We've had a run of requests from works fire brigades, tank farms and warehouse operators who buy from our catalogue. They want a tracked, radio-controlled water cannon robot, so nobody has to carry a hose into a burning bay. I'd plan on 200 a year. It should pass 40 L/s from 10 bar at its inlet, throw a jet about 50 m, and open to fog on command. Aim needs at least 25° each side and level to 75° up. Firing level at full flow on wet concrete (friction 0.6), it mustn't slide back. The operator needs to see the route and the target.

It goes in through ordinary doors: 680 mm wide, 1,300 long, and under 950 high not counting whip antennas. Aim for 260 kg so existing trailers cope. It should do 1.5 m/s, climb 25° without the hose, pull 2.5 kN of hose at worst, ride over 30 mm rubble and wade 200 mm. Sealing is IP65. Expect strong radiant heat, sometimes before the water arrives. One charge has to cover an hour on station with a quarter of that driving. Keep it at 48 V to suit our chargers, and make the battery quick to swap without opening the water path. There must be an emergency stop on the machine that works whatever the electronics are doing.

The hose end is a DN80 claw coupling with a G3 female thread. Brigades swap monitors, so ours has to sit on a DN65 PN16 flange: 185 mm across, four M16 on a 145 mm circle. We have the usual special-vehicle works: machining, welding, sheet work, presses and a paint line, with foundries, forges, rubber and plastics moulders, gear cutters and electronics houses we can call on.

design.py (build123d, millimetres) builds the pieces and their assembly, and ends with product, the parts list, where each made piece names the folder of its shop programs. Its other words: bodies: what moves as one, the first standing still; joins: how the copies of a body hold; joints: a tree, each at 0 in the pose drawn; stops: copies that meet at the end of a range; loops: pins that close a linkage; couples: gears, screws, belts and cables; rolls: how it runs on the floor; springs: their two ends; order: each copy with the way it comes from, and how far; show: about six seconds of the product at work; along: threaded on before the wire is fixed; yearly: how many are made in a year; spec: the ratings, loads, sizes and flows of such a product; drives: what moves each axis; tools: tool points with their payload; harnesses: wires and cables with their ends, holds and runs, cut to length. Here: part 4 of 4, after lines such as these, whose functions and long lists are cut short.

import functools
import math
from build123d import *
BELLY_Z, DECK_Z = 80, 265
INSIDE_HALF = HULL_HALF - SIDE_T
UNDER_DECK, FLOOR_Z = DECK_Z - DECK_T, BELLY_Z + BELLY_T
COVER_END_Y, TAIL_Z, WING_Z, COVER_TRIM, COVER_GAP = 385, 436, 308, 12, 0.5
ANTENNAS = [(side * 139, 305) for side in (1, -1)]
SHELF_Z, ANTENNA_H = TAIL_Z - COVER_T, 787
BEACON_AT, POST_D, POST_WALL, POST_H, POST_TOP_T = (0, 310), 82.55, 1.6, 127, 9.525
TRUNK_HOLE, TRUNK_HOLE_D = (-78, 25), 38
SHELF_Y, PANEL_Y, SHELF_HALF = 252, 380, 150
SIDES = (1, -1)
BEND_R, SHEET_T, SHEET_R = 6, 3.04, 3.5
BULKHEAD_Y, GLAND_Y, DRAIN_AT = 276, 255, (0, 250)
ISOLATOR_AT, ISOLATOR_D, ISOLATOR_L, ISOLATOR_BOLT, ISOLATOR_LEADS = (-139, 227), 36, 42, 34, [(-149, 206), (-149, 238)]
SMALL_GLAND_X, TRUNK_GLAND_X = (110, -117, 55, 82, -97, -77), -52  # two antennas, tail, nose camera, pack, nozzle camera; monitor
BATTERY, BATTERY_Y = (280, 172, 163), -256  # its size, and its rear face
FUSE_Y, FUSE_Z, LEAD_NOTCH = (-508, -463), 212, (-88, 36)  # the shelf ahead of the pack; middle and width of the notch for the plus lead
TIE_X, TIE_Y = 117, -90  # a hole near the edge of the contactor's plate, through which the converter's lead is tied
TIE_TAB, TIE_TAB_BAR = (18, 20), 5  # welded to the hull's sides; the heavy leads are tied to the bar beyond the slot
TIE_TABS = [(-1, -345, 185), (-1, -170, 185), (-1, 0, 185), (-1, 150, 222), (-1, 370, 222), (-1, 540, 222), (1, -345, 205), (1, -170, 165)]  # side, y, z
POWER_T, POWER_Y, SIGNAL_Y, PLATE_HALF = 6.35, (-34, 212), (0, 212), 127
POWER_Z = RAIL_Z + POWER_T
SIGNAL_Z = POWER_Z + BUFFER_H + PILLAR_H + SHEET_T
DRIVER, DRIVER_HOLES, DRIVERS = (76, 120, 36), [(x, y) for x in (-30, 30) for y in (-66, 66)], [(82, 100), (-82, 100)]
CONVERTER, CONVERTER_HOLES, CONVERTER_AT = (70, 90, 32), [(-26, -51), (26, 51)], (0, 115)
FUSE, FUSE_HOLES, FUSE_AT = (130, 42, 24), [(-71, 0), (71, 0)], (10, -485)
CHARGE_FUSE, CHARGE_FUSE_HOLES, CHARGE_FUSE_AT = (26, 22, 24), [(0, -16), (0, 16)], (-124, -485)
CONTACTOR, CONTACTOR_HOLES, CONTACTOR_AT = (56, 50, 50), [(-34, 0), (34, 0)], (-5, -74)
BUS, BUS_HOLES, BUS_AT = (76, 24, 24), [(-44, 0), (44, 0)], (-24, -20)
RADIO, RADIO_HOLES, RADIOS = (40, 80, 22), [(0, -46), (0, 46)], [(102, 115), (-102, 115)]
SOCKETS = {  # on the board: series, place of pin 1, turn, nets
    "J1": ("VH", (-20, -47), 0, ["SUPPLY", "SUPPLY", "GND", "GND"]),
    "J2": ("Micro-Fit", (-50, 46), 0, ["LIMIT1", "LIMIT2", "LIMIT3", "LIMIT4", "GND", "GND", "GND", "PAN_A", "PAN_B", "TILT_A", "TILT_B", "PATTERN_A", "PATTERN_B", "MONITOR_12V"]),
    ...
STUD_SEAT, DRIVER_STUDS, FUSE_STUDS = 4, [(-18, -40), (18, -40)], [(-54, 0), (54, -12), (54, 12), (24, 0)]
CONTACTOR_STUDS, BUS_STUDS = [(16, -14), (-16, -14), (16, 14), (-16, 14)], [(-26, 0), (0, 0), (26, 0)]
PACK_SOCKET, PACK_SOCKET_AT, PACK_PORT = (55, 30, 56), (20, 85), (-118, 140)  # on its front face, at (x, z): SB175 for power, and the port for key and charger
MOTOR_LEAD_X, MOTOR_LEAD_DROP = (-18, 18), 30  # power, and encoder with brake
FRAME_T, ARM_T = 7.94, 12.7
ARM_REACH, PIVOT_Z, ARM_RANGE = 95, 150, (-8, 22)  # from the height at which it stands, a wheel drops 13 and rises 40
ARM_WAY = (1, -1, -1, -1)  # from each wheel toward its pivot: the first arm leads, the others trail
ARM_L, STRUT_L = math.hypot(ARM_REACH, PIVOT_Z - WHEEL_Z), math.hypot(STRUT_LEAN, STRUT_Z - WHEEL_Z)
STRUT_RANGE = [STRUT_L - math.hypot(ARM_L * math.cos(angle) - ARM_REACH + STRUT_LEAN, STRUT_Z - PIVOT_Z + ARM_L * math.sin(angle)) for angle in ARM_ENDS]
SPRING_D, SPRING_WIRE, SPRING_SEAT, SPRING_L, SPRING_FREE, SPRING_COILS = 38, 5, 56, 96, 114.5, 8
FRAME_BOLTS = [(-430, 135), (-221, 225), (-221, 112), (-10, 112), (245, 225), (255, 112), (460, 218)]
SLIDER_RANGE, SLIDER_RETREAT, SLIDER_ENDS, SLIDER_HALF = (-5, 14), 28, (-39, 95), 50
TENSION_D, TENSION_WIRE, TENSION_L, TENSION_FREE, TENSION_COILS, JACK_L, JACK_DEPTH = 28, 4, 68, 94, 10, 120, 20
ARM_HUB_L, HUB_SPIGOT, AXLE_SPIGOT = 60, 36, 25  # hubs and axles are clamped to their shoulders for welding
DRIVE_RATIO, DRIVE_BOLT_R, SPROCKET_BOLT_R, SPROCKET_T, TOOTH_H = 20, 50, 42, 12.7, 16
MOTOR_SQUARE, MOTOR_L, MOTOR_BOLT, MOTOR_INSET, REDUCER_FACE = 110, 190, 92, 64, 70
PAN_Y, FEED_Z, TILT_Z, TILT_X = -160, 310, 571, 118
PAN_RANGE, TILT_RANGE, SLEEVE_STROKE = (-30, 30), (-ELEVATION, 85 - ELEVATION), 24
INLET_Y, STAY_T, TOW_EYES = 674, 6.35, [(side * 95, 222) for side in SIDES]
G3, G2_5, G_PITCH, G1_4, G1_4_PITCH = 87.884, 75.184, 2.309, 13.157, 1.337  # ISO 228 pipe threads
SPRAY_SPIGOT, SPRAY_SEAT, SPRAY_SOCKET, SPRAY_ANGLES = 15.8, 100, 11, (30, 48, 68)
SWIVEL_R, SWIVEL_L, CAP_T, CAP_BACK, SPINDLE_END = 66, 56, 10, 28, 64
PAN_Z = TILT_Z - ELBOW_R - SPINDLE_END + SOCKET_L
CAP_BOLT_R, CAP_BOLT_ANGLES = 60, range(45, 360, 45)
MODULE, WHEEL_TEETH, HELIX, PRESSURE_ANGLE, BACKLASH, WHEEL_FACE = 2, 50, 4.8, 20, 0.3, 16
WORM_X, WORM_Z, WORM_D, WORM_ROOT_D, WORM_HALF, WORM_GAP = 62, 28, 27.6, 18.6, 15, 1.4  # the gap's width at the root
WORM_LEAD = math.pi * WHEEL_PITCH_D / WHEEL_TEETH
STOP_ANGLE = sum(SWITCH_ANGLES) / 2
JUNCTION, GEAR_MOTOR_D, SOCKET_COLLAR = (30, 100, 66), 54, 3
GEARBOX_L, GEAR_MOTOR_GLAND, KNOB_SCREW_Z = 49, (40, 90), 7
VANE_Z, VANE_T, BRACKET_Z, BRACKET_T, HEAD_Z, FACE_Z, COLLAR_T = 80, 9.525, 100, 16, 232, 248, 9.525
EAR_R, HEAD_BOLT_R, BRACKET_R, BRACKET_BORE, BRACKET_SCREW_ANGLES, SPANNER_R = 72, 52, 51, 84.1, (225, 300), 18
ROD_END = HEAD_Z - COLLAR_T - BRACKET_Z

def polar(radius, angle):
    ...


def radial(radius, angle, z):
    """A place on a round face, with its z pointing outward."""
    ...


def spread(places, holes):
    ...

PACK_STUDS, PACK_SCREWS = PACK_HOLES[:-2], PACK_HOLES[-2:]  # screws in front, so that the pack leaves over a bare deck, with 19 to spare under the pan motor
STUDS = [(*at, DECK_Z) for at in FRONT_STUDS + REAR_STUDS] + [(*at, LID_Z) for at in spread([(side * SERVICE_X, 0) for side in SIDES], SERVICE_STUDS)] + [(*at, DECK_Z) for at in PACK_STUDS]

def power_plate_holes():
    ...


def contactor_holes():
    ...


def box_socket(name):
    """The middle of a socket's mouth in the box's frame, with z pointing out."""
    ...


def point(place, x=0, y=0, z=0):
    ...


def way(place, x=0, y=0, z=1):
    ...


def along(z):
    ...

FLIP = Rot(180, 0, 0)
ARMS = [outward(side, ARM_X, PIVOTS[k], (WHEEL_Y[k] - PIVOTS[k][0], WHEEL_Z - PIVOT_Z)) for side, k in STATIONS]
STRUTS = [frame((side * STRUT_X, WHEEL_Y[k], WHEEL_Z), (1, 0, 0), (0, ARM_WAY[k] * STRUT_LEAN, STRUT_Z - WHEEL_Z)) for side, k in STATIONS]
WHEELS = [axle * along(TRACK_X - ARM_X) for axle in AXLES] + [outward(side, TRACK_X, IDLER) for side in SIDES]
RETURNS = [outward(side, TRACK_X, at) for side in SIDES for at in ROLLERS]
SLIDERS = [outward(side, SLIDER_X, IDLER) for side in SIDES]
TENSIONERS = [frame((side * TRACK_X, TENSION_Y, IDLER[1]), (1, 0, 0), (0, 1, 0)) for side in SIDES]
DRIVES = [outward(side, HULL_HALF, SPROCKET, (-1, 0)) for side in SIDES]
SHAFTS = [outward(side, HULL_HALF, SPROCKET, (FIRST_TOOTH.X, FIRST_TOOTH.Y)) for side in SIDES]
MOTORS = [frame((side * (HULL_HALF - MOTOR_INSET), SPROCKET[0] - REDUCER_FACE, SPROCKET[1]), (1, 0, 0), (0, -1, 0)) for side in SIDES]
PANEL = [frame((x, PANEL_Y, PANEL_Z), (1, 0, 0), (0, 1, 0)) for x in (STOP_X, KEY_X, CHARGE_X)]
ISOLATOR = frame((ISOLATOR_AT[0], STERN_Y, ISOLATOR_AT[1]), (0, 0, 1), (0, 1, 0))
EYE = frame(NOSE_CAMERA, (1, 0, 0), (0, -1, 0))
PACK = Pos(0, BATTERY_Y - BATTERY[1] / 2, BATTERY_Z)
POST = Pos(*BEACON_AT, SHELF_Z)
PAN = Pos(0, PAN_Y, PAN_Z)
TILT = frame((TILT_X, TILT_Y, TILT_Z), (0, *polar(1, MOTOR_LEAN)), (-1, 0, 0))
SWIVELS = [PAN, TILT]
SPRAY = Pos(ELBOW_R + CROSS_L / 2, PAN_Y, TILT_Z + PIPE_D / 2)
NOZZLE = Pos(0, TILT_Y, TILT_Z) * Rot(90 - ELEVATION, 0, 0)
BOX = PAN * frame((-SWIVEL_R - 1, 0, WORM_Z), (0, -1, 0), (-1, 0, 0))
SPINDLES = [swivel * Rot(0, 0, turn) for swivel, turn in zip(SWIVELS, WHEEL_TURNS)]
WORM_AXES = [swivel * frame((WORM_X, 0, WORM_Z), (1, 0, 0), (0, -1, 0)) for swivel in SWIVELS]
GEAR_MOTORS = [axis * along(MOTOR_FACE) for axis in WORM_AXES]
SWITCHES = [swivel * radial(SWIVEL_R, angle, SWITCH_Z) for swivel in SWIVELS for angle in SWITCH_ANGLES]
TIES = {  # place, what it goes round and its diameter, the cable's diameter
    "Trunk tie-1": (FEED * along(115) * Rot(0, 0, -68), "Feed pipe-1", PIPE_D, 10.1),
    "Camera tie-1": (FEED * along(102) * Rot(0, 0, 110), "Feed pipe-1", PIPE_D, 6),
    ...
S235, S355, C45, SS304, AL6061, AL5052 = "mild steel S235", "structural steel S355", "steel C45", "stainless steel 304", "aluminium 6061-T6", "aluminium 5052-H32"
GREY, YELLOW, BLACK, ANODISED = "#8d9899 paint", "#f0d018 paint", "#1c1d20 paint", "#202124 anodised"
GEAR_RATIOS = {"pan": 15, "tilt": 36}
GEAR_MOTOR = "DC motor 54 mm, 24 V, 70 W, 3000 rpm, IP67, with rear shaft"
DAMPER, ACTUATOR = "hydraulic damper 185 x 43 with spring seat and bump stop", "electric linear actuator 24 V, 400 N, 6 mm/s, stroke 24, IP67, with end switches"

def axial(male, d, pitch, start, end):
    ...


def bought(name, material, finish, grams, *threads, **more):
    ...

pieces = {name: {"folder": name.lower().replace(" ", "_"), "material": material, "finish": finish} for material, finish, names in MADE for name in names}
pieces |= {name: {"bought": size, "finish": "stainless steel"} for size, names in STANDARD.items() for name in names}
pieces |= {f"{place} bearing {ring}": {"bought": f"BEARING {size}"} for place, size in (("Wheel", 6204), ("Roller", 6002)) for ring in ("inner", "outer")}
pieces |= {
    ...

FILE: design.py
    "Monitor motor": bought(GEAR_MOTOR, "steel", BLACK, 640, axial(True, 48, 1, GEARBOX_L - 6, GEARBOX_L)), "Monitor rotor": bought(GEAR_MOTOR, "steel", "steel", 360),
    "Actuator body": bought(ACTUATOR, "aluminium", ANODISED, 260, axial(True, 16, 1.5, 0, BRACKET_T)),
    "Actuator rod": bought(ACTUATOR, SS304, "stainless steel", 20, axial(False, 5, 0.8, ROD_END, ROD_END - 12)),
}
pieces |= {f"{name} tie": bought(f"heat-stabilised cable tie 4.8 x {length}", "pa6", "black plastic", 1.6, flexible=True) for name, length in (("Trunk", 370), ("Camera", 300), ("Motor", 250))}
for axis, ratio in GEAR_RATIOS.items():
    for part, finish, grams, *threads in (("gearbox", BLACK, 330, axial(False, 48, 1, GEARBOX_L, GEARBOX_L - 6)), ("carrier", "steel", 175), ("sun", "steel", 15)):
        pieces[f"{axis.title()} {part}"] = bought(f"planetary gearbox 54 mm, {ratio}:1, 10 N m", "steel", finish, grams, *threads)
pieces["Nipple"]["threads"] = [axial(True, G2_5, G_PITCH, 59, 78)]
pieces["Nozzle body"]["threads"] = [axial(False, G2_5, G_PITCH, 55, 74)]
pieces["Spray riser"]["threads"] = [axial(True, G1_4, G1_4_PITCH, 91, SPRAY_SEAT)]
pieces["Stem"]["threads"] = [axial(True, 10, 1.5, 66, 84), axial(True, 10, 1.5, 215, 231)]
pieces["Baffle"]["threads"] = [axial(False, 10, 1.5, 212, 233)]

# ---------------------------------------------------------------- Bodies, joints and the order of assembly
# Screws in tapped holes, the baffle and the flange nuts get medium thread locker.
# Swivel caps, gearbox flanges, the spray head and the threads into the swivels get liquid sealant. Worms, pivots, bare journals and the sleeve are greased.
bodies, joins, joints, couples, loops, stops, springs, drives = {"hull": []}, [], [], [], [], [], [], []
ABOVE, BELOW, AHEAD, ASTERN = [0, 0, 1], [0, 0, -1], [0, -1, 0], [0, 1, 0]


def some(name, count, unit=0):
    """The copies of a piece that belong to one unit, where each unit has count of them."""
    return [f"{name}-{unit * count + k + 1}" for k in range(count)]


def put(copies, source=None, travel=0, **more):
    return {"put": [copies] if isinstance(copies, str) else copies, **({"from": source, "travel": travel} if source else {}), **more}


def group(name, *steps):
    return {"group": name, "steps": list(steps)}


def join(how, host, *others):
    joins.extend([other, host, how] for other in others)


def joint(name, kind, on, copies, at, axis, span=None):
    bodies[name] = copies
    joints.append({"name": name, "type": kind, "on": on, "moves": name, "at": at, "axis": axis, **({"range": list(span)} if span else {})})


def rings(place, unit):
    """The inner rings and the outer rings of a pair of bearings."""
    return some(f"{place} bearing inner", 2, unit), some(f"{place} bearing outer", 2, unit)


def free_wheel(name, kind, k, side, on, axle, place):
    """A wheel or roller that the track turns; gives the steps that build it and put it on its axle."""
    out, back, wheel, s = [side, 0, 0], [-side, 0, 0], f"{kind}-{k + 1}", SIDES.index(side)
    inner, outer = rings(kind, k)
    tyres, caps = (some("Tyre", 2, k), some("Wheel cap", 1, k)) if kind == "Wheel" else ([], [])
    clip = f"{kind} circlip-{k + 1}"
    bodies[on] += [*inner, clip]
    joint(name, "hinge", on, [wheel, *outer, *tyres, *caps], point(place), [1, 0, 0])
    couples.append({"follows": name, "drive": f"{HANDS[s]} track", "between": [f"Sprocket-{s + 1}", [wheel, *tyres][-1]], "belt": f"Track-{s + 1}"})
    join("press", wheel, *outer, *caps)
    join("overmould", wheel, *tyres)
    join("snap", axle, clip)
    fitted = [put(tyre, in_place="poured") for tyre in tyres] + [put([i, o], source, 60) for i, o, source in zip(inner, outer, (back, out))]
    return [group(name, put(wheel), *fitted), put(f"@{name}", out, 130), put(clip, out, 30), *(put(cap, out, 30) for cap in caps)]


HANDS = ("left", "right")
# The hull: MIG seams all round, dressed flush where a frame or flange lies on them.
STERN_BOSSES = some("Boss", 2, len(FRAME_BOLTS))
join("weld", "Belly-1", *some("Hull side", 2), *some("Rail", 2), "Bulkhead-1", "Deck-1", *STERN_BOSSES)
join("weld", "Battery tray-1", *some("Rail", 2))
ON_DECK = [*some("Monitor seat", 2), *some("Tail post", 2), *some("Weld stud", 24), *some("Weld stud", 12, 3)]
join("weld", "Deck-1", *some("Hull side", 2), *some("Lid boss", 2), *ON_DECK)
hull = [put("Belly-1"), put(STERN_BOSSES, AHEAD, 40), put(some("Rail", 2), ABOVE, 250), put("Battery tray-1", ABOVE, 250), put("Bulkhead-1", ABOVE, 250)]
for s, side in enumerate(SIDES):
    on_wall = some("Boss", len(FRAME_BOLTS), s) + [f"Tie tab-{k + 1}" for k, tab in enumerate(TIE_TABS) if tab[0] == side]
    join("weld", f"Hull side-{s + 1}", *on_wall, "Bulkhead-1", "Fuse shelf-1")
    hull += [group(f"{HANDS[s]} wall", put(f"Hull side-{s + 1}"), put(on_wall, [-side, 0, 0], 30)), put(f"@{HANDS[s]} wall", [side, 0, 0], 60)]
order = [*hull, put("Fuse shelf-1", ABOVE, 80), group("deck", put("Deck-1"), put(some("Lid boss", 2), BELOW, 20)), put("@deck", ABOVE, 40), put(ON_DECK, ABOVE, 40),
         put(some("Grommet", 4), AHEAD, 20), put(some("Grommet", 2, 2), AHEAD, 12), put(some("Breather", 2), ABOVE, 40), put("Drain plug-1", BELOW, 20),
         put("Isolator-1", ASTERN, 60), put(some("Isolator screw", 4), ASTERN, 40)]
join("snap", "Bulkhead-1", *some("Grommet", 6))

for s, side in enumerate(SIDES):
    hand, out, back, n = HANDS[s], [side, 0, 0], [-side, 0, 0], s + 1
    # Motor, reducer, shaft and sprocket.
    inner, outer = rings("Drive", s)
    keys, shaft, housing = some("Drive key", 2, s), f"Drive shaft-{n}", f"Drive housing-{n}"
    turning = [f"{name}-{n}" for name in ("Sprocket hub", "Sprocket", "End plate", "End bolt", "Reducer output")]
    joint(f"{hand} track", "hinge", "hull", [shaft, *inner, *keys, *turning, *some("Sprocket screw", 6, s)], point(DRIVES[s], z=26), [1, 0, 0])
    joint(f"{hand} rotor", "hinge", "hull", [f"Drive rotor-{n}", f"Reducer input-{n}"], point(MOTORS[s]), way(MOTORS[s]))
    couples.append({"follows": f"{hand} rotor", "drive": f"{hand} track", "ratio": side * DRIVE_RATIO, "between": [f"Reducer input-{n}", f"Reducer output-{n}"], "unit": True})
    drives.append({"joint": f"{hand} track", "by": [f"Drive motor-{n}", f"Drive rotor-{n}"], "rated": 90, "peak": 160, "speed": 900, "brake": True})
    join("press", shaft, *inner, *keys)  # keys sit tight in P9 seats, drawn at their nominal width
    join("press", housing, f"Shaft seal-{n}")
    join("snap", housing, f"Bore circlip-{n}")
    order += [
        group(f"{hand} gear motor", put([f"Reducer {part}-{n}" for part in ("case", "output", "input")]), put([f"Drive motor-{n}", f"Drive rotor-{n}"], AHEAD, 60), put(some("Drive motor screw", 4, s), AHEAD, 220)),
        put(f"@{hand} gear motor", path=[[-side * 55, 0, 0], [0, -20, 0], [0, 0, 320]]),
        group(f"{hand} cartridge", put(housing),
              group(f"{hand} shaft", put(shaft), put([inner[0], outer[0]], back, 120), put(f"Bearing spacer-{n}", out, 120), put([inner[1], outer[1]], out, 120)), put(f"@{hand} shaft", out, 180),
              put(f"Bore circlip-{n}", out, 90), put(f"Shaft seal-{n}", out, 90), put(keys, way(SHAFTS[s], 1, 0, 0), 70), put(f"Housing seal-{n}", back, 110)),
        put(f"@{hand} cartridge", out, 130), put(some("Housing screw", 6, s), out, 150),
    ]
    sprocket = [
        group(f"{hand} sprocket", put(f"Sprocket hub-{n}"), put(f"Sprocket-{n}", out, 50), put(some("Sprocket screw", 6, s), out, 50)),
        put(f"@{hand} sprocket", out, 70), put(f"End plate-{n}", out, 20), put(f"End bolt-{n}", out, 40),
    ]
    # The side frame with its idler, arms, struts and rollers.
    pins = [*some("Pivot pin", 4, s), *some("Strut pin", 4, s), *some("Roller pin", 2, s), f"Tension lug-{n}"]
    join("weld", f"Side frame-{n}", *pins)  # the pins are plug-welded from behind and dressed flush
    slider, stub, pusher, washer, coil, plunger = (f"{name}-{n}" for name in ("Idler slider", "Idler axle", "Slider lug", "Tension washer", "Tension spring", "Plunger"))
    tensioner, guides = f"{hand} tensioner", some("Slider guide", 4, s)
    join("weld", slider, stub, pusher)
    joint(tensioner, "slide", "hull", [slider, stub, pusher, washer], point(SLIDERS[s], x=25, z=ARM_T / 2), AHEAD, SLIDER_RANGE)
    stops += [{"joint": tensioner, "at": end, "between": pair} for end, pair in zip(SLIDER_RANGE, ([washer, plunger], [slider, guides[-1]]))]
    springs.append({"copy": coil, "from": [tensioner, point(TENSIONERS[s])], "to": ["hull", point(TENSIONERS[s], z=TENSION_L)]})
    steps = [put(f"Side frame-{n}"), put(pins, out, 30)]
    recoil = [put(f"Jack nut-{n}", out, 60), put(f"Jack screw-{n}", ASTERN, 130), put(plunger, AHEAD, 30), put(coil, AHEAD, 110), put(washer, AHEAD, 40), put(some("Slider washer", 4, s), out, 140),
              group(f"{hand} slider", put(slider), put([stub, pusher], out, 30)), put(f"@{hand} slider", path=[[0, -35, 0], [side * 140, 0, 0]]),
              put(guides, out, 140), put(some("Slider bolt", 4, s), out, 140)]
    wheels = free_wheel(f"{hand} idler", "Wheel", s + 8, side, tensioner, stub, WHEELS[s + 8])
    for k in range(4):
        i, arm = 4 * s + k, f"{hand} arm {k + 1}"
        plate, hub, axle, body, rod, spring, pivot_clip, upper_clip, lower_clip = (f"{name}-{i + 1}" for name in ("Arm", "Arm hub", "Axle", "Damper body", "Damper rod", "Spring", "Pivot circlip", "Upper eye circlip", "Lower eye circlip"))
        bushes, strut, damper = some("Pivot bush", 2, i), f"{hand} strut {k + 1}", f"{hand} damper {k + 1}"
        joint(arm, "hinge", "hull", [plate, hub, axle, *bushes, lower_clip], point(ARMS[i], z=ARM_HUB_L / 2), [-ARM_WAY[k], 0, 0], ARM_RANGE)
        joint(strut, "hinge", "hull", [rod, f"Spring seat-{i + 1}"], point(STRUTS[i], z=STRUT_L), [1, 0, 0])
        joint(damper, "slide", strut, [body], point(STRUTS[i], z=100), way(STRUTS[i]), STRUT_RANGE)
        loops.append({"between": [damper, arm], "at": point(STRUTS[i]), "axis": [1, 0, 0]})
        stops += [{"joint": arm, "at": end, "between": [body, rod]} for end in ARM_RANGE]
        springs.append({"copy": spring, "from": [damper, point(STRUTS[i], z=SPRING_SEAT)], "to": [strut, point(STRUTS[i], z=SPRING_SEAT + SPRING_L)]})
        join("weld", plate, hub, axle)
        join("press", hub, *bushes)
        joins += [[pivot_clip, f"Pivot pin-{i + 1}", "snap"], [upper_clip, f"Strut pin-{i + 1}", "snap"], [lower_clip, axle, "snap"]]
        steps += [group(arm, put(plate), put([hub, axle], out, 30), put(bushes[0], back, 40), put(bushes[1], out, 90)), put(f"@{arm}", out, 140), put(pivot_clip, out, 80),
                  group(strut, put([body, rod]), put(spring, way(STRUTS[i]), 140), put(f"Spring seat-{i + 1}", way(STRUTS[i]), 40)), put(f"@{strut}", out, 130), put([upper_clip, lower_clip], out, 120)]
        wheels += free_wheel(f"{hand} wheel {k + 1}", "Wheel", i, side, arm, axle, WHEELS[i])
    for k in range(2):
        wheels += free_wheel(f"{hand} roller {k + 1}", "Roller", 2 * s + k, side, "hull", f"Roller pin-{2 * s + k + 1}", RETURNS[2 * s + k])
    # With the idler slid back, the endless track is hooked on the sprocket, laid round wheels and rollers, and lifted over the idler last.
    order += [group(f"{hand} frame", *steps, *recoil), put(f"@{hand} frame", out, 150), put(some("Frame washer", len(FRAME_BOLTS), s), out, 140), put(some("Frame bolt", len(FRAME_BOLTS), s), out, 150), *sprocket, *wheels, put(f"Track-{n}", in_place="wound")]

# Electrics.
ON_LID = [*some("Spine post", 4), *some("Weld stud", 12, 2)]
UNIT_SCREWS = some("Unit screw", len(power_plate_holes() + contactor_holes()))
join("weld", "Front lid-1", *ON_LID)
order += [
    put(["Fuse block-1", "Charge fuse-1"], ABOVE, 100), put(some("Shelf screw", 4), ABOVE, 100),
    group("contactor", put("Contactor plate-1"), put("Contactor-1", ABOVE, 40), put(UNIT_SCREWS[len(power_plate_holes()):], ABOVE, 80)),
    put("@contactor", path=[[0, 0, 2], [0, 70, 0], [0, 0, 350]]), put(some("Plate screw", 2, 2), ABOVE, 350),
    group("power", put("Power plate-1"), put([*some("Traction driver", 2), "Converter-1", "Minus bar-1", *some("Buffer", 4)], ABOVE, 40),
          put(UNIT_SCREWS[:len(power_plate_holes())], ABOVE, 80), put(some("Pillar", 4), ABOVE, 80)),
    put("@power", ABOVE, 350), put(some("Plate screw", 4), ABOVE, 350),
    group("signals", put("Signal plate-1"), put(["Data radio-1", "Video radio-1", *some("Board standoff", 4)], ABOVE, 30), put(some("Radio screw", 4), ABOVE, 40),
          put("Control board-1", ABOVE, 40), put(some("Board screw", 4), ABOVE, 40)),
    put("@signals", ABOVE, 280), put(some("Pillar screw", 4), ABOVE, 280), put([*some("Small gland", len(SMALL_GLAND_X)), "Trunk gland-1"], ABOVE, 200),
]

# Riser (TIG), tail, main lids, feed pipe (TIG) and cover. The legs' bolts are tightened once the pipe is in.
join("weld", "Feed elbow-1", "Pipe socket-1", "Riser flange-1")
join("weld", "Feed pipe-1", "Pipe spigot-1", "Pipe stay-1", "Inlet-1")
join("weld", "Riser flange-1", *some("Riser leg", 2))
join("weld", "Post tube-1", "Tail frame-1", "Post top-1")
join("snap", "Tail cover-1", "Cover grommet-1")
PAST_RISER, UNDER_TAIL = [[0, 0, 25], [0, 10, 0], [0, 0, 250]], [[0, 0, 17], [0, 420, 0]]
SHELTERED_NUTS = [f"Lid nut-{k + 1}" for k, (_, y, _) in enumerate(STUDS) if SHELF_Y < y < PANEL_Y]
order += [
    group("riser", put("Feed elbow-1"), put("Pipe socket-1", ASTERN, 30), put("Riser flange-1", ABOVE, 30), put(some("Riser leg", 2), BELOW, 120), put(some("Flange stud", 4), ABOVE, 40)),
    put("@riser", ABOVE, 250), put(some("Leg washer", 4), ABOVE, 200), put(some("Leg bolt", 4), ABOVE, 200),
    group("tail", put("Tail frame-1"), put("Post tube-1", ABOVE, 20), put("Post top-1", ABOVE, 20), put(["Beacon base-1", "Beacon lens-1"], ABOVE, 30),
          put(["Stop button-1", "Stop button head-1"], ASTERN, 90), put(["Key switch-1", "Charging socket-1"], ASTERN, 90), put(some("Panel nut", 3), AHEAD, 140),
          put(some("Antenna", 2), ABOVE, 30), put(some("Antenna nut", 2), BELOW, 30)),
    put("@tail", ABOVE, 200), put(some("Tail nut", 2), ABOVE, 40),
    put("Front gasket-1", path=PAST_RISER), put("Rear gasket-1", path=UNDER_TAIL), put(some("Lid spacer", 24), ABOVE, 30),
    group("lid", put("Front lid-1"), put(ON_LID, ABOVE, 20)), put("@lid", path=PAST_RISER), put("Rear lid-1", path=UNDER_TAIL),
    put([name for name in some("Lid nut", 24) if name not in SHELTERED_NUTS], ABOVE, 200), put(SHELTERED_NUTS, path=[[0, 0, 100], [0, -120, 0], [0, 0, 200]]),
    put(some("Service gasket", 2), ABOVE, 150), put(some("Lid spacer", 12, 2), ABOVE, 30), put(some("Service lid", 2), ABOVE, 150), put(some("Lid nut", 12, 2), ABOVE, 30),
    group("feed", put("Feed pipe-1"), put("Pipe spigot-1", AHEAD, 30), put("Pipe stay-1", ASTERN, 40), put("Inlet-1", ASTERN, 20), put("Hose coupling-1", ASTERN, 40), put("Pipe seal-1", AHEAD, 20)),
    put("@feed", ASTERN, 850), *(put(f"Pipe keeper-{s + 1}", path=[[side * 70, 0, 0], [0, 0, 200]]) for s, side in enumerate(SIDES)),
    *(put([f"Keeper screw-{k}", f"Keeper screw-{k + 2}"], path=[[0, 27, 0], [0, 0, 200]]) for k in (2, 1)),
    put(some("Tow eye", 2), ASTERN, 100), put(list(TIES)[:-1], in_place="tied"),
    put("Waist cover-1", ABOVE, 200), put("Tail cover-1", ABOVE, ANTENNA_H + 200), put("Cover grommet-1", ABOVE, 30), put(some("Cover screw", 8)[2:], ABOVE, 160),
]


# The monitor, built from the nozzle back to its base.
def swivel(s, axis, on, carried, span, rated, peak, speed):
    """One swivel's joints; gives the steps that build it round its welded spindle."""
    n, name, back = s + 1, axis.title(), way(SWIVELS[s], z=-1)
    spindle, housing, wheel, worm, cam, clip, knob, knob_screw = (f"{part}-{n}" for part in ("Spindle", "Swivel housing", "Worm wheel", "Worm", "Stop cam", "Spindle circlip", "Knob", "Knob screw"))
    motor, rotor, gearbox, shaft, sun = f"Monitor motor-{n}", f"Monitor rotor-{n}", f"{name} gearbox-1", f"{name} carrier-1", f"{name} sun-1"
    inner, outer, worm_inner, worm_outer = ([f"{place} bearing {ring}-{n}" for place in pair] for pair in (("Swivel", "Thrust"), ("Worm end", "Worm")) for ring in ("inner", "outer"))
    seals, keys, outboard = some("Water seal", 2, s), some("Wheel key", 2, s), way(WORM_AXES[s])
    joint(axis, "hinge", on, [spindle, wheel, cam, clip, *seals, f"Dust seal-{n}", *inner, *keys, *carried], point(SWIVELS[s], z=WORM_Z), way(SWIVELS[s]), span)
    joint(f"{axis} worm", "hinge", on, [worm, shaft, *worm_inner], point(WORM_AXES[s]), outboard)
    joint(f"{axis} rotor", "hinge", on, [rotor, sun, knob, knob_screw], point(GEAR_MOTORS[s], z=80), outboard)
    bodies[on] += [housing, f"Swivel cap-{n}", gearbox, motor, f"Limit screw-{n}", f"Worm shim-{n}", *outer, *worm_outer, *some("Limit switch", 2, s), *some("Gear motor screw", 4, s)]
    couples.append({"follows": f"{axis} worm", "drive": axis, "ratio": WHEEL_TEETH, "between": [worm, wheel]})
    couples.append({"follows": f"{axis} rotor", "drive": f"{axis} worm", "ratio": GEAR_RATIOS[axis], "between": [sun, shaft], "unit": True})
    drives.append({"joint": axis, "by": [motor, rotor], "rated": rated, "peak": peak, "speed": speed})
    join("press", housing, outer[1])
    join("press", rotor, sun)  # as the gear motor is sold
    join("press", spindle, *keys)  # tight in P9 seats, drawn at their nominal width
    join("snap", spindle, clip)
    return [
        put(f"Dust seal-{n}", back, 90), group(f"{axis} housing", put(housing), put([worm_inner[0], worm_outer[0]], outboard, 110), put([inner[1], outer[1]], back, 60)), put(f"@{axis} housing", back, 90),
        *(put(key, path=[[4 * v for v in way(SPINDLES[s], side, 0, 0)], [70 * v for v in back]]) for key, side in zip(keys, SIDES)),
        put(wheel, back, 80), put(cam, back, 60),
        put([inner[0], outer[0]], back, 50), put(clip, back, 30), *(put(seal, back, 30) for seal in seals[::-1]),
        put(worm, outboard, 100, lead=WORM_LEAD, at=point(WORM_AXES[s])), put([worm_inner[1], worm_outer[1]], outboard, 30), put(f"Worm shim-{n}", outboard, 20),
        put([gearbox, shaft, sun], outboard, 30), put(some("Gear motor screw", 4, s), outboard, 80), put([motor, rotor], outboard, 40),
        put(knob, outboard, 30), put(knob_screw, way(GEAR_MOTORS[s], 1, 0, 0), 30),
        put(f"Limit screw-{n}", way(SWIVELS[s] * radial(1, STOP_ANGLE, 0)), 30), *(put(f"Limit switch-{k + 1}", way(SWITCHES[k]), 30) for k in (2 * s, 2 * s + 1)),
    ]


def cap_bolts(name, place, across):
    """The bolts of a swivel's cap come in from both sides of the pipe."""
    sides = [math.copysign(1, Vector(way(place, *polar(1, angle), 0)).dot(across)) for angle in CAP_BOLT_ANGLES]
    return [put([f"{name}-{k + 1}" for k, own in enumerate(sides) if own == side], path=[[21 * v for v in way(place, z=-1)], list(across * 200 * side)]) for side in SIDES]


PAN_LINK = ["Pan elbow-1", "Cross pipe-1", "Return bend-1", "Spray riser-1", "Spray head-1", "Motor tie-1", *some("Tilt cap screw", 7), *some("Blanking screw", 2)]
TILT_LINK = [f"{name}-1" for name in ("Knuckle", "Nipple", "Nozzle gasket", "Nozzle body", "Vanes", "Stem", "Stem nut", "Baffle", "Nozzle bracket", "Actuator body")] + ["Water seal-5", "Camera-2", *some("Guide ring", 2), *some("Bracket screw", 2)]
pan_steps = swivel(0, "pan", "hull", PAN_LINK, PAN_RANGE, 60, 75, 24)
tilt_steps = swivel(1, "tilt", "pan", TILT_LINK, TILT_RANGE, 120, 150, 10)
JET, BREECH = way(NOZZLE), way(NOZZLE, z=-1)
joint("pattern", "slide", "tilt", [f"{name}-1" for name in ("Sleeve", "Bumper", "Tooth ring", "Sleeve collar", "Actuator rod", "Rod screw")] + some("Head screw", 4), point(NOZZLE, z=200), BREECH, (0, SLEEVE_STROKE))
stops += [{"joint": "pattern", "at": end, "between": ["Actuator rod-1", "Actuator body-1"]} for end in (0, SLEEVE_STROKE)]
drives.append({"joint": "pattern", "by": ["Actuator body-1", "Actuator rod-1"], "rated": 400, "peak": 400, "speed": 6})
for line in (["Nipple-1", "Knuckle-1", "Spindle-2"], ["Swivel cap-2", "Return bend-1", "Cross pipe-1", "Pan elbow-1", "Spindle-1"], ["Swivel cap-1", "Base neck-1", "Base flange-1"]):
    joins += [[a, b, "weld"] for a, b in zip(line, line[1:])]  # TIG, purged; seal bores, bearing seats and journals are finished afterwards
join("weld", "Cross pipe-1", "Spray riser-1")
join("glue", "Sleeve-1", "Bumper-1")
joins += [[tie, host, "tie"] for tie, (_, host, *_) in TIES.items()]

order += [
    group("monitor",
          put("Pan elbow-1"), put("Spindle-1", BELOW, 20), put("Cross pipe-1", [1, 0, 0], 20), put("Return bend-1", [1, 0, 0], 20), put("Swivel cap-2", [-1, 0, 0], 20), put("Spray riser-1", ABOVE, 40), *pan_steps,
          group("base", put("Base flange-1"), put("Base neck-1", ABOVE, 20), put("Swivel cap-1", ABOVE, 20)), put("@base", BELOW, 50), *cap_bolts("Pan cap bolt", PAN, Vector(0, 1, 0)),
          group("barrel", put("Knuckle-1"), put("Spindle-2", [1, 0, 0], 20), put("Nipple-1", JET, 20), *tilt_steps, put(some("Blanking screw", 2), way(TILT, -1, 0, 0), 20)),
          put("@barrel", path=[[-35, 0, 0], [0, -150, 100]]), *cap_bolts("Tilt cap screw", TILT, Vector(0, 0, 1)),
          group("nozzle", put("Nozzle body-1"),
                group("stem", put("Vanes-1"), put("Stem-1", JET, 40), put("Stem nut-1", BREECH, 30)), put("@stem", BREECH, 200), put("Nozzle gasket-1", BREECH, 40), put("Baffle-1", JET, 40)),
          # The bare body is screwed on; the bracket then slides over it and is clocked. With the bracket's two screws slack, the body turns inside bracket and sleeve.
          put("@nozzle", JET, 30, lead=G_PITCH, at=point(NOZZLE)),
          group("bracket", put("Nozzle bracket-1"), put(["Actuator body-1", "Actuator rod-1"], BREECH, 140), put("Camera-2", JET, 30)), put("@bracket", JET, 220),
          *(put(f"Bracket screw-{k + 1}", way(NOZZLE * radial(1, angle, 0)), 20) for k, angle in enumerate(BRACKET_SCREW_ANGLES)),
          put("Guide ring-1", JET, 110), put("Water seal-5", JET, 40), put("Guide ring-2", JET, 40),
          group("head", put("Sleeve-1"), put("Sleeve collar-1", BREECH, 80), put("Tooth ring-1", JET, 20), put(some("Head screw", 4), JET, 40), put("Bumper-1", JET, 40)),
          put("@head", JET, 90), put("Rod screw-1", JET, 50),
          put("Spray head-1", ABOVE, 120), put("Junction box-1", [-1, 0, 0], 40), put(some("Box screw", 2), [-1, 0, 0], 50), put("Motor tie-1", in_place="tied")),
    put("Flange gasket-1", ABOVE, 60), put("@monitor", ABOVE, 80),
    *(put(f"Flange nut-{k + 1}", path=[[0, 0, 16.2], [*polar(60, 45 + 90 * k), 0]]) for k in range(4)),
]

# The pack goes in last, and comes out the same way with the waterway in place.
ON_PACK_LID = [*some("Cover post", 2), *some("Spine post", 2, 2), "Camera bracket-1"]
join("weld", "Pack lid-1", *ON_PACK_LID)
join("glue", "Battery-1", *some("Battery pad", 4))


def under_monitor(copies, lift):
    return put(copies, path=[[0, 0, lift], [0, -450, 0]])


order += [
    group("pack", put("Battery-1"), put(some("Battery pad", 4), ABOVE, 20)), put("@pack", path=[[0, 0, 104], [0, -20, 0], [0, 0, 70], [0, -450, 0]]),
    under_monitor("Pack gasket-1", 20), under_monitor(some("Lid spacer", 12, 3), 20),
    group("pack lid", put("Pack lid-1"), put(ON_PACK_LID, ABOVE, 20), put("Camera-1", AHEAD, 100), put("Camera nut-1", ASTERN, 40)),
    under_monitor("@pack lid", 20), under_monitor([*some("Lid nut", len(STUDS))[-len(PACK_STUDS):], *some("Lid screw", 2)], 45),
    under_monitor("Nose cover-1", 18), under_monitor([*some("Cover screw", 2), *some("Cover screw", 2, 4)], 20),
]

# ---------------------------------------------------------------- Wiring
# 48 V, 70 A, on 35 mm2: pack (the key switch wakes its BMS) - 80 A fuse on the shelf ahead of it; from there, for each traction driver,
#   a 40 A fuse - 10 mm2 - one pole of the contactor. The minus lead runs through the isolator on the stern, which is turned by hand from outside.
#   Each driver feeds its motor by three phase wires, and its encoder and spring-applied brake by a screened cable. The board commands both over CAN.
# Charging, 54.6 V, 6 A, on 0.75 mm2: socket - diode and 7.5 A fuse beside the pack's port - pack. The diode keeps the lead and the socket dead.
# 24 V, 11 A and 13.5 A peak: 10 A fuse on 48 V - converter - board J1 - 15 A fuse F1. Bridges U5 to U7 drive pan and tilt (3.7 A, 4.5 A peak) and the
#   sleeve (0.6 A) through the trunk and the junction box. J3 feeds the beacon.
# STOP, 24 V, 2.1 A: the stop button, on J3, is the only source of the contactor's coil (J5), of each driver's safe-torque-off input (pin 4 of J6 and J7),
#   of each brake's coil (pin 5, 0.9 A; the driver only switches its return) and of the bridges' wake pins. Opening it cuts all torque and lets
#   the brakes fall, whatever the board, the drivers or their DC links do.
# 12 V, 2 A, from the board: both radios, both cameras, and the four limit switches, which the trunk brings to J2.
# Each feed that leaves the hull (stop, beacon, monitor, nose camera) has a self-resetting fuse: F2 of 3 A, F3 to F5 of 0.5 A.
harnesses = []


def end(on, by, at, out, **more):
    return {"on": on, "by": by, "at": list(at), "out": list(out), **more}


def end_at(on, by, place, **more):
    return end(on, by, point(place), way(place), **more)


def socket(ref, **more):
    return {"board": "Control board-1", "ref": ref, **more}


STUDDED = {  # place, level, size and studs of the units that have them
    "Fuse block-1": (FUSE_AT, FUSE_Z, FUSE, FUSE_STUDS), "Contactor-1": (CONTACTOR_AT, POWER_Z, CONTACTOR, CONTACTOR_STUDS), "Minus bar-1": (BUS_AT, POWER_Z, BUS, BUS_STUDS),
    "Traction driver-1": (DRIVERS[0], POWER_Z, DRIVER, DRIVER_STUDS), "Traction driver-2": (DRIVERS[1], POWER_Z, DRIVER, DRIVER_STUDS),
}


def stud(on, k, out, second=False):
    """A ring terminal on a unit's M6 stud; a second one lies on the first."""
    at, level, size, studs = STUDDED[on]
    return end(on, "ring M6", (*spread([at], studs)[k], level + size[2] + STUD_SEAT + 1.5 * second), out, row=ABOVE)


def box_end(name, by, **more):
    return end_at("Junction box-1", by, BOX * box_socket(name), **more)


def tab_tie(k, bundle, under=False):
    side, y, z = TIE_TABS[k]
    return {"tie": f"Tie tab-{k + 1}", "at": [side * (INSIDE_HALF - TIE_TAB[0] + TIE_TAB_BAR / 2), y, z - bundle / 2 if under else z + SHEET_T + bundle / 2], "along": ASTERN}


def deck_gland(k):
    name, x = ("Trunk gland-1", TRUNK_GLAND_X) if k is None else (f"Small gland-{k + 1}", SMALL_GLAND_X[k])
    return {"by": name, "at": [x, GLAND_Y, DECK_Z + 6.5], "along": ABOVE}


def tie(name):
    place, _, host, bundle = TIES[name]
    return {"by": name, "at": point(place, x=(host + bundle) / 2), "along": way(place)}


def plate_tie(side, lead):
    return {"tie": "Contactor plate-1", "at": [side * (PLATE_HALF - 3.5), TIE_Y, POWER_Z + lead / 2], "along": ASTERN}


def cores(nets, amps):
    """Pin for pin, in the colours of DIN 47100."""
    colours = "white brown green yellow grey pink blue red black violet grey-pink red-blue white-green brown-green".split()
    return [[net, str(k + 1), str(k + 1), colours[k], amps[k] if isinstance(amps, list) else amps] for k, net in enumerate(nets)]


def cable(name, after, first, last, run, kind, wires=None, holds=None, **more):
    harnesses.append({"name": name, "after": after, "ends": {"a": first, "b": last}, "holds": holds or {}, "runs": [["a", *run, "b"]],
                      "cables": [{"kind": kind, "from": "a", "to": "b", **({"cores": wires} if wires else {}), **more}]})


def loom(name, after, first, last, run, size, wires, cover="twisted"):
    harnesses.append({"name": name, "after": after, "ends": {"a": first, "b": last}, "runs": [{"via": ["a", *run, "b"], "cover": cover}],
                      "wires": [[net, f"a.{a}", f"b.{b}", f"{size} {colour}", amps] for net, a, b, colour, amps in wires]})


LEFT, RIGHT = [1, 0, 0], [-1, 0, 0]
PORT_Z, RADIO_Z, CONVERTER_FACE = POWER_Z + 20, SIGNAL_Z + 14, CONVERTER_AT[1] - CONVERTER[1] / 2
HEAVY = [  # net, wire, amps, its two ends, free length
    ("LEFT+", "10 mm2 silicone red", 33, stud("Contactor-1", 2, (1, 1, 0)), stud("Traction driver-1", 1, (-1, -3, 0)), [135]),
    ("RIGHT+", "10 mm2 silicone red", 33, stud("Contactor-1", 3, (-1, 3, 0)), stud("Traction driver-2", 1, (1, -2, 0)), [115]),
    ("GND", "10 mm2 silicone black", 33, stud("Minus bar-1", 2, (1, 1, 0)), stud("Traction driver-1", 0, (-1, -2, 0)), [84]),
    ("GND", "10 mm2 silicone black", 33, stud("Minus bar-1", 1, (-1, 2, 0)), stud("Traction driver-2", 0, (1, -1, 0)), [94]),
    ("GND", "1.5 mm2 silicone black", 6, stud("Minus bar-1", 2, (-1, 3, 0), True), end("Converter-1", "ferrule", (2, CONVERTER_FACE, PORT_Z), AHEAD), [80]),
]
for k, (net, wire, amps, first, last, run) in enumerate(HEAVY):
    harnesses.append({"name": f"Power lead {k + 1}", "after": "Plate screw-1", "ends": {"a": first, "b": last}, "runs": [["a", *run, "b"]], "wires": [[net, "a.1", "b.1", wire, amps]]})
PACK_FRONT = PACK * Pos(0, -BATTERY[1] / 2)
ISOLATOR_ENDS = [end_at("Isolator-1", "ferrule", ISOLATOR * Pos(rise, 0, -ISOLATOR_L) * FLIP) for rise in (-8, 8)]
harnesses += [
    {"name": "Pack leads", "after": "Plate screw-1", "holds": {f"tab {k + 1}": tab_tie(k, 10.5) for k in range(6)},
     "ends": {"pack": end("Battery-1", "SB175", point(PACK_FRONT, PACK_SOCKET_AT[0], -PACK_SOCKET[1] / 2, PACK_SOCKET_AT[1]), RIGHT, row=BELOW, after="@pack"),
              "plus": stud("Fuse block-1", 0, RIGHT), "minus": ISOLATOR_ENDS[1]},
     "runs": [["pack", 129, [LEAD_NOTCH[0], -462, 218], "plus"], ["pack", 215, [-120, -446, 172], [-152, -405, 184], "tab 1", 175, "tab 2", 172, "tab 3", 160, "tab 4", 232, "tab 5", 178, "tab 6", 77, "minus"]],
     "wires": [["PACK+", "pack.1", "plus.1", "35 mm2 silicone red", 70], ["PACK-", "pack.2", "minus.1", "35 mm2 silicone black", 70]]},
    {"name": "Return lead", "after": "Plate screw-1", "holds": {f"tab {k + 1}": tab_tie(k, 10.5, under=True) for k in range(2, 6)},
     "ends": {"a": ISOLATOR_ENDS[0], "b": stud("Minus bar-1", 0, (-1, -1, 0))}, "runs": [["a", 77, "tab 6", 184, "tab 5", 236, "tab 4", 160, "tab 3", 165, [-115, -62, 145], "b"]],
     "wires": [["GND", "a.1", "b.1", "35 mm2 silicone black", 70]]},
    {"name": "Fused leads", "after": "Plate screw-1", "holds": {"fork": {"at": [112, FUSE_AT[1], FUSE_Z + 26], "along": LEFT}, "tab": tab_tie(6, 14), "wall": tab_tie(7, 14), "plate": plate_tie(1, 3.5)},
     "ends": {"left fuse": stud("Fuse block-1", 1, LEFT), "right fuse": stud("Fuse block-1", 2, LEFT), "small fuse": stud("Fuse block-1", 3, LEFT),
              "left": stud("Contactor-1", 0, (1, -1, 0)), "right": stud("Contactor-1", 1, (1, -2, 0)), "converter": end("Converter-1", "ferrule", (12, CONVERTER_FACE, PORT_Z), AHEAD)},
     "runs": [["left fuse", 40, "fork"], ["right fuse", 40, "fork"], ["small fuse", 70, "fork"], {"via": ["fork", 165, [151, -440, 228], "tab", 186, "wall"], "cover": "braid"},
              ["wall", 170, "left"], ["wall", 205, "right"], ["wall", 120, "plate", 215, [50, 0, 110], "converter"]],
     "wires": [["LEFT_FUSED", "left fuse.1", "left.1", "10 mm2 silicone red", 33], ["RIGHT_FUSED", "right fuse.1", "right.1", "10 mm2 silicone red", 33], ["AUX+", "small fuse.1", "converter.1", "1.5 mm2 silicone red", 6]]},
]

for s, (hand, (x, y)) in enumerate(zip(HANDS, DRIVERS)):
    driver, motor, tag = f"Traction driver-{s + 1}", f"Drive motor-{s + 1}", hand[0].upper()
    ports = [(x + dx, y + DRIVER[1] / 2, PORT_Z) for dx in MOTOR_LEAD_X]
    leads = [end_at(motor, "mould", MOTORS[s] * Pos(dx, -MOTOR_LEAD_DROP, MOTOR_L + 3)) for dx in MOTOR_LEAD_X]
    cable(f"{hand.title()} motor", "Plate screw-1", end(driver, "MR60", ports[0], ASTERN, row=LEFT, fitted_in_place=True), leads[0], [160], "3x3.3 silicone cable", cores([f"{tag}_{phase}" for phase in "UVW"], 27))
    cable(f"{hand.title()} encoder and brake", "Plate screw-1", end(driver, "Micro-Fit 2x4", ports[1], ASTERN, row=LEFT, fitted_in_place=True), leads[1], [165], "8x0.25 screened cable",
          cores([f"{tag}_{net}" for net in ("5V", "0V", "DATA", "DATA_N", "HEAT", "HEAT_0V", "BRAKE", "BRAKE_0V")], [0.2] * 6 + [0.9] * 2))
    ref = ("J6", "J7")[s]
    loom(f"{hand.title()} CAN and stop", "Pillar screw-1", socket(ref, keyed="both carry the same nets"), end(driver, "JST XH 6", (x, y - DRIVER[1] / 2, PORT_Z), AHEAD, row=LEFT), [172, [0.7 * x, 50, 230], [0.9 * x, 24, 190]],
         "AWG22", cores(SOCKETS[ref][3], [0.05] * 4 + [0.9] * 2))
loom("Board supply", "Pillar screw-1", socket("J1"), end("Converter-1", "pluggable 5.08 4", (-18, CONVERTER_FACE, PORT_Z), AHEAD, row=LEFT), [205, [-16, 52, 232], [-16, 28, 180]], "AWG16",
     [[net, pin, pin, "black" if net == "GND" else "red", 5.5] for pin, net in enumerate(SOCKETS["J1"][3], 1)])
loom("Contactor coil", "Pillar screw-1", socket("J5"), end("Contactor-1", "spade 4.8", (CONTACTOR_AT[0] + CONTACTOR[0] / 2, CONTACTOR_AT[1] + 10, PORT_Z + 18), LEFT, row=ASTERN, pitch=9), [215, [28, 45, 228], [55, -25, 205]], "AWG22", cores(SOCKETS["J5"][3], 0.25))
for k, (radio, ref, (x, y), antenna) in enumerate(zip(("Data radio", "Video radio"), ("J8", "J9"), RADIOS, ANTENNAS)):
    nets = SOCKETS[ref][3]
    loom(radio, "Pillar screw-1", socket(ref), end(f"{radio}-1", f"JST PH {len(nets)}", (x, y - RADIO[1] / 2, RADIO_Z), AHEAD, row=LEFT), [85, [0.85 * x, 58, 222]], "AWG24", cores(nets, 0.5))
    cable(f"{radio} aerial", "Small gland-1", end(f"{radio}-1", "SMA", (x + SIDES[k] * 10, y + RADIO[1] / 2, RADIO_Z), ASTERN, fitted_in_place=True), end(f"Antenna-{k + 1}", "SMA", (*antenna, SHELF_Z - 12), BELOW, after="Tail nut-1"),
          [130, "gland", 180], "coax 240 low-loss", holds={"gland": deck_gland(k)}, d=6.1)

cable("Nose camera", "Small gland-1", socket("J4", fitted_in_place=True), end_at("Camera-1", "M8 3", EYE * along(-16) * FLIP, after="@pack lid"),
      [155, [62, 195, 240], [72, 230, 225], "gland", 208, [78, 222, 322], "rear", 130, "front", 485, [52, -90, 358], [52, -180, 325], [0, -270, 300]], "3x0.2 video and power cable", cores(SOCKETS["J4"][3], 0.15),
      {"gland": deck_gland(3), "rear": tie("Camera tie-1"), "front": tie("Camera tie-2")}, d=6)
# The terminals behind the rear panel are sealed with glued heat-shrink boots, which are not drawn
harnesses += [
    {"name": "Stop and beacon", "after": "Small gland-1", "holds": {"gland": deck_gland(2)},
     "ends": {"board": socket("J3", fitted_in_place=True), "strip": {"by": "strip", "at": [SMALL_GLAND_X[2], GLAND_Y, DECK_Z + 55], "along": ABOVE},
              "stop": end_at("Stop button-1", "ferrule", PANEL[0] * along(-47) * FLIP, row=LEFT, pitch=8), "beacon": end_at("Beacon base-1", "spring", POST * along(POST_H - 2) * FLIP, row=LEFT, pitch=4)},
     "runs": [["board", 145, [38, 195, 240], [47, 230, 230], "gland", 49, "strip"], ["strip", 110, "stop"], ["strip", 275, [*BEACON_AT, TAIL_Z - 10], "beacon"]],
     "cables": [{"kind": "4x0.34 cable", "d": 6, "from": "board", "to": "strip", "cores": (tail_cores := cores(SOCKETS["J3"][3], [2.1, 2.1, 0.25, 0.25]))}],
     "wires": [[net, f"strip.{pin}", to, f"0.34 mm2 {colour}", amps] for (net, pin, _, colour, amps), to in zip(tail_cores, ("stop.1", "stop.2", "beacon.1", "beacon.2"))]},
    {"name": "Key and charger", "after": "Small gland-1",
     "holds": {"gland": deck_gland(4), "fork": {"at": [-154, -440, UNDER_DECK - 20], "along": ASTERN},
               **{name: {"by": "glue", "on": "Hull side-2", "at": [3.3 - INSIDE_HALF, y, UNDER_DECK - 12], "along": ASTERN} for name, y in (("front", -360), ("rear", -40))}},
     "ends": {"pack": end("Battery-1", "Mini-Fit 2x2", point(PACK_FRONT, PACK_PORT[0], 0, PACK_PORT[1]), AHEAD, row=LEFT, after="@pack"),
              "fuse": end("Charge fuse-1", "ferrule", (CHARGE_FUSE_AT[0] - CHARGE_FUSE[0] / 2, CHARGE_FUSE_AT[1], FUSE_Z + 16), RIGHT, row=ASTERN, pitch=8),
              "nose": {"by": "strip", "at": [-156, -415, UNDER_DECK - 17], "along": ASTERN}, "strip": {"by": "strip", "at": [SMALL_GLAND_X[4], GLAND_Y, DECK_Z + 55], "along": ABOVE},
              "key": end_at("Key switch-1", "ferrule", PANEL[1] * along(-40) * FLIP, row=LEFT, pitch=8), "charge": end_at("Charging socket-1", "ferrule", PANEL[2] * along(-24) * FLIP, row=LEFT, pitch=8)},
     "runs": [["pack", 65, [-136, -460, 240], "fork"], ["fuse", 55, "fork"], ["fork", 27, "nose"], ["nose", 56, "front", 330, "rear", 335, [-110, 120, 236], "gland", 49, "strip"], ["strip", 120, "key"], ["strip", 132, "charge"]],
     "cables": [{"kind": "4x0.75 cable", "from": "nose", "to": "strip", "cores": (pack_cores := cores(["KEY", "KEY_0V", "CHARGE+", "CHARGE_0V"], [0.01, 0.01, 6, 6]))}],
     "wires": [["PACK_CHARGE+", "pack.3", "fuse.1", "0.75 mm2 silicone red", 6],
               *([net, source, f"nose.{pin}", f"0.75 mm2 {colour}", amps] for (net, pin, _, colour, amps), source in zip(pack_cores, ("pack.1", "pack.2", "fuse.2", "pack.4"))),
               *([net, f"strip.{pin}", to, f"0.75 mm2 {colour}", amps] for (net, pin, _, colour, amps), to in zip(pack_cores, ("key.1", "key.2", "charge.1", "charge.2")))]},
]

# The monitor's cables loop freely from the junction box.
BOX_X, BOX_TOP = -SWIVEL_R - 1 - JUNCTION[0] / 2, PAN_Z + WORM_Z + JUNCTION[2] / 2 + SOCKET_COLLAR
MOTOR_GLANDS = [end_at(f"Monitor motor-{k + 1}", "mould", at * radial(GEAR_MOTOR_GLAND[0], 0, GEAR_MOTOR_GLAND[1])) for k, at in enumerate(GEAR_MOTORS)]
SWITCH_LEADS = [end_at(f"Limit switch-{k + 1}", "mould", at * along(10)) for k, at in enumerate(SWITCHES)]
cable("Trunk", "Trunk gland-1", socket("J2", fitted_in_place=True), box_end("trunk", "M23 16"),
      [116, "gland", 205, [-52, 205, 352], "tie", 255, [*TRUNK_HOLE, 375], [-82, 0, 445]], "14x0.5 screened cable", cores(SOCKETS["J2"][3], [0.01] * 4 + [0.1] * 3 + [3.7, 3.7, 3.7, 3.7, 0.6, 0.6, 0.2]), {"gland": deck_gland(None), "tie": tie("Trunk tie-1")})
cable("Monitor video", "Trunk gland-1", end("Video radio-1", "BNC", (RADIOS[1][0] + 10, RADIOS[1][1] + RADIO[1] / 2, RADIO_Z), ASTERN, fitted_in_place=True), box_end("video", "BNC", exit=ASTERN),
      [120, "gland", 170, [-68, 215, 325], "tie", 350, [TRUNK_HOLE[0] - 11, TRUNK_HOLE[1], 370], [-105, -10, 440]], "coax RG59 75 ohm", holds={"gland": deck_gland(5), "tie": tie("Camera tie-3")}, d=6)
cable("Pan motor", "Box screw-1", box_end("pan motor", "M12 power 2"), MOTOR_GLANDS[0], [560, [-20, -35, 485], [130, -110, 475], [190, -240, 475]], "2x0.75 robot cable", cores(["PAN_A", "PAN_B"], 3.7))
for k in range(2):
    cable(f"Pan limit {k + 1}", "Box screw-1", box_end(f"pan limit {k + 1}", "M8 3", keyed="coloured ring"), SWITCH_LEADS[k], [72 + 20 * k], "3x0.14 cable", cores(["MONITOR_12V", "GND", f"LIMIT{k + 1}"], 0.02))
cable("Actuator", "Box screw-1", box_end("actuator", "M8 2"), end_at("Actuator body-1", "mould", NOZZLE * Pos(0, EAR_R) * radial(16, 180, BRACKET_Z - 62)),
      [290, [-100, -215, 660]], "2x0.34 robot cable", cores(["PATTERN_A", "PATTERN_B"], 0.6))
cable("Nozzle camera", "Box screw-1", box_end("camera", "M8 4", exit=ABOVE), end_at("Camera-2", "M8 4", NOZZLE * Pos(-EAR_R, 0, BRACKET_Z) * FLIP, exit=RIGHT),
      [390, [-170, -230, 620]], "3x0.14 screened video and power robot cable", cores(["MONITOR_12V", "GND", "VIDEO2"], 0.15))
TILT_PLUGS = {"up": "M8 3", "down": "M8 3", "motor": "M12 power 2"}
harnesses.append({
    "name": "Tilt", "after": "Box screw-1",
    "ends": {"up": SWITCH_LEADS[2], "down": SWITCH_LEADS[3], "motor": MOTOR_GLANDS[1],
             **{f"{name} plug": box_end(name, plug, keyed="coloured ring") for name, plug in TILT_PLUGS.items()}},
    "holds": {"fork": {"at": [BOX_X, PAN_Y + 30, BOX_TOP + 88], "along": ABOVE}, "tie": tie("Motor tie-1")},
    "runs": [["up plug", 80, "fork"], ["down plug", 65, "fork"], ["motor plug", 43, "fork"], {"via": ["fork", 375, [-40, -140, 685], [45, -185, 675], [112, -225, 640], "tie"], "cover": "sleeve"},
             ["tie", 155, "up"], ["tie", 108, "down"], ["tie", 185, [130, -270, 745], [112, -235, 770], "motor"]],
    "cables": [{"kind": "2x0.75 robot cable", "from": "motor plug", "to": "motor", "cores": cores(["TILT_A", "TILT_B"], 3.7)},
               *({"kind": "3x0.14 robot cable", "from": f"{switch} plug", "to": switch, "cores": cores(["MONITOR_12V", "GND", f"LIMIT{k + 3}"], 0.02)} for k, switch in enumerate(("up", "down")))],
})

product = {
    "name": "Tracked firefighting robot, 40 L/s",
    "yearly": 200,
    "pieces": pieces, "bodies": bodies, "joins": joins, "joints": joints, "stops": stops, "loops": loops, "couples": couples, "springs": springs, "drives": drives, "order": order,
    "harnesses": harnesses,
    "rolls": {"along": AHEAD, "wheels": [["left wheel 1", "Tyre-1"], ["right wheel 1", "Tyre-9"]], "driven_by": "left wheel 1"},
    "tools": [{"on": "Sleeve-1", "at": point(NOZZLE, z=FACE_Z), "payload_kg": 0}],  # it carries nothing; the jet's recoil is among the loads
    "show": [
        {"move": {"left track": 300, "right track": 300}, "seconds": 2},
        {"light": True, "seconds": 0.3},
        {"move": {"tilt": -30, "pan": -30}, "seconds": 1.5},
        {"move": {"pan": 30}, "seconds": 1.5},
        {"move": {"pan": 0, "tilt": 35, "pattern": SLEEVE_STROKE}, "seconds": 1.5},
        {"move": {"tilt": 0, "pattern": 0}, "seconds": 1},
    ],
    "spec": {
        "size": [680, 1300, None], "grams": 260000, "volts": 48, "ip": 65,
        "loads": [{"on": "Nozzle body-1", "newtons": 1800, "way": BREECH}, {"in": "Feed pipe-1", "bar": 10}, {"on": "Inlet-1", "newtons": 2500, "way": ASTERN}, *({"on": eye, "newtons": 1250, "way": ASTERN} for eye in some("Tow eye", 2))],
        "mates": [["Inlet-1", "G3"], ["Base flange-1", "PCD 145"]],
        "flows": [{"of": "water", "bar": 10, "in": [0, INLET_Y + 40, FEED_Z], "out": mouth} for mouth in (point(NOZZLE, z=FACE_Z - 6), point(SPRAY, z=SPRAY_SEAT + 20))],
    },
}
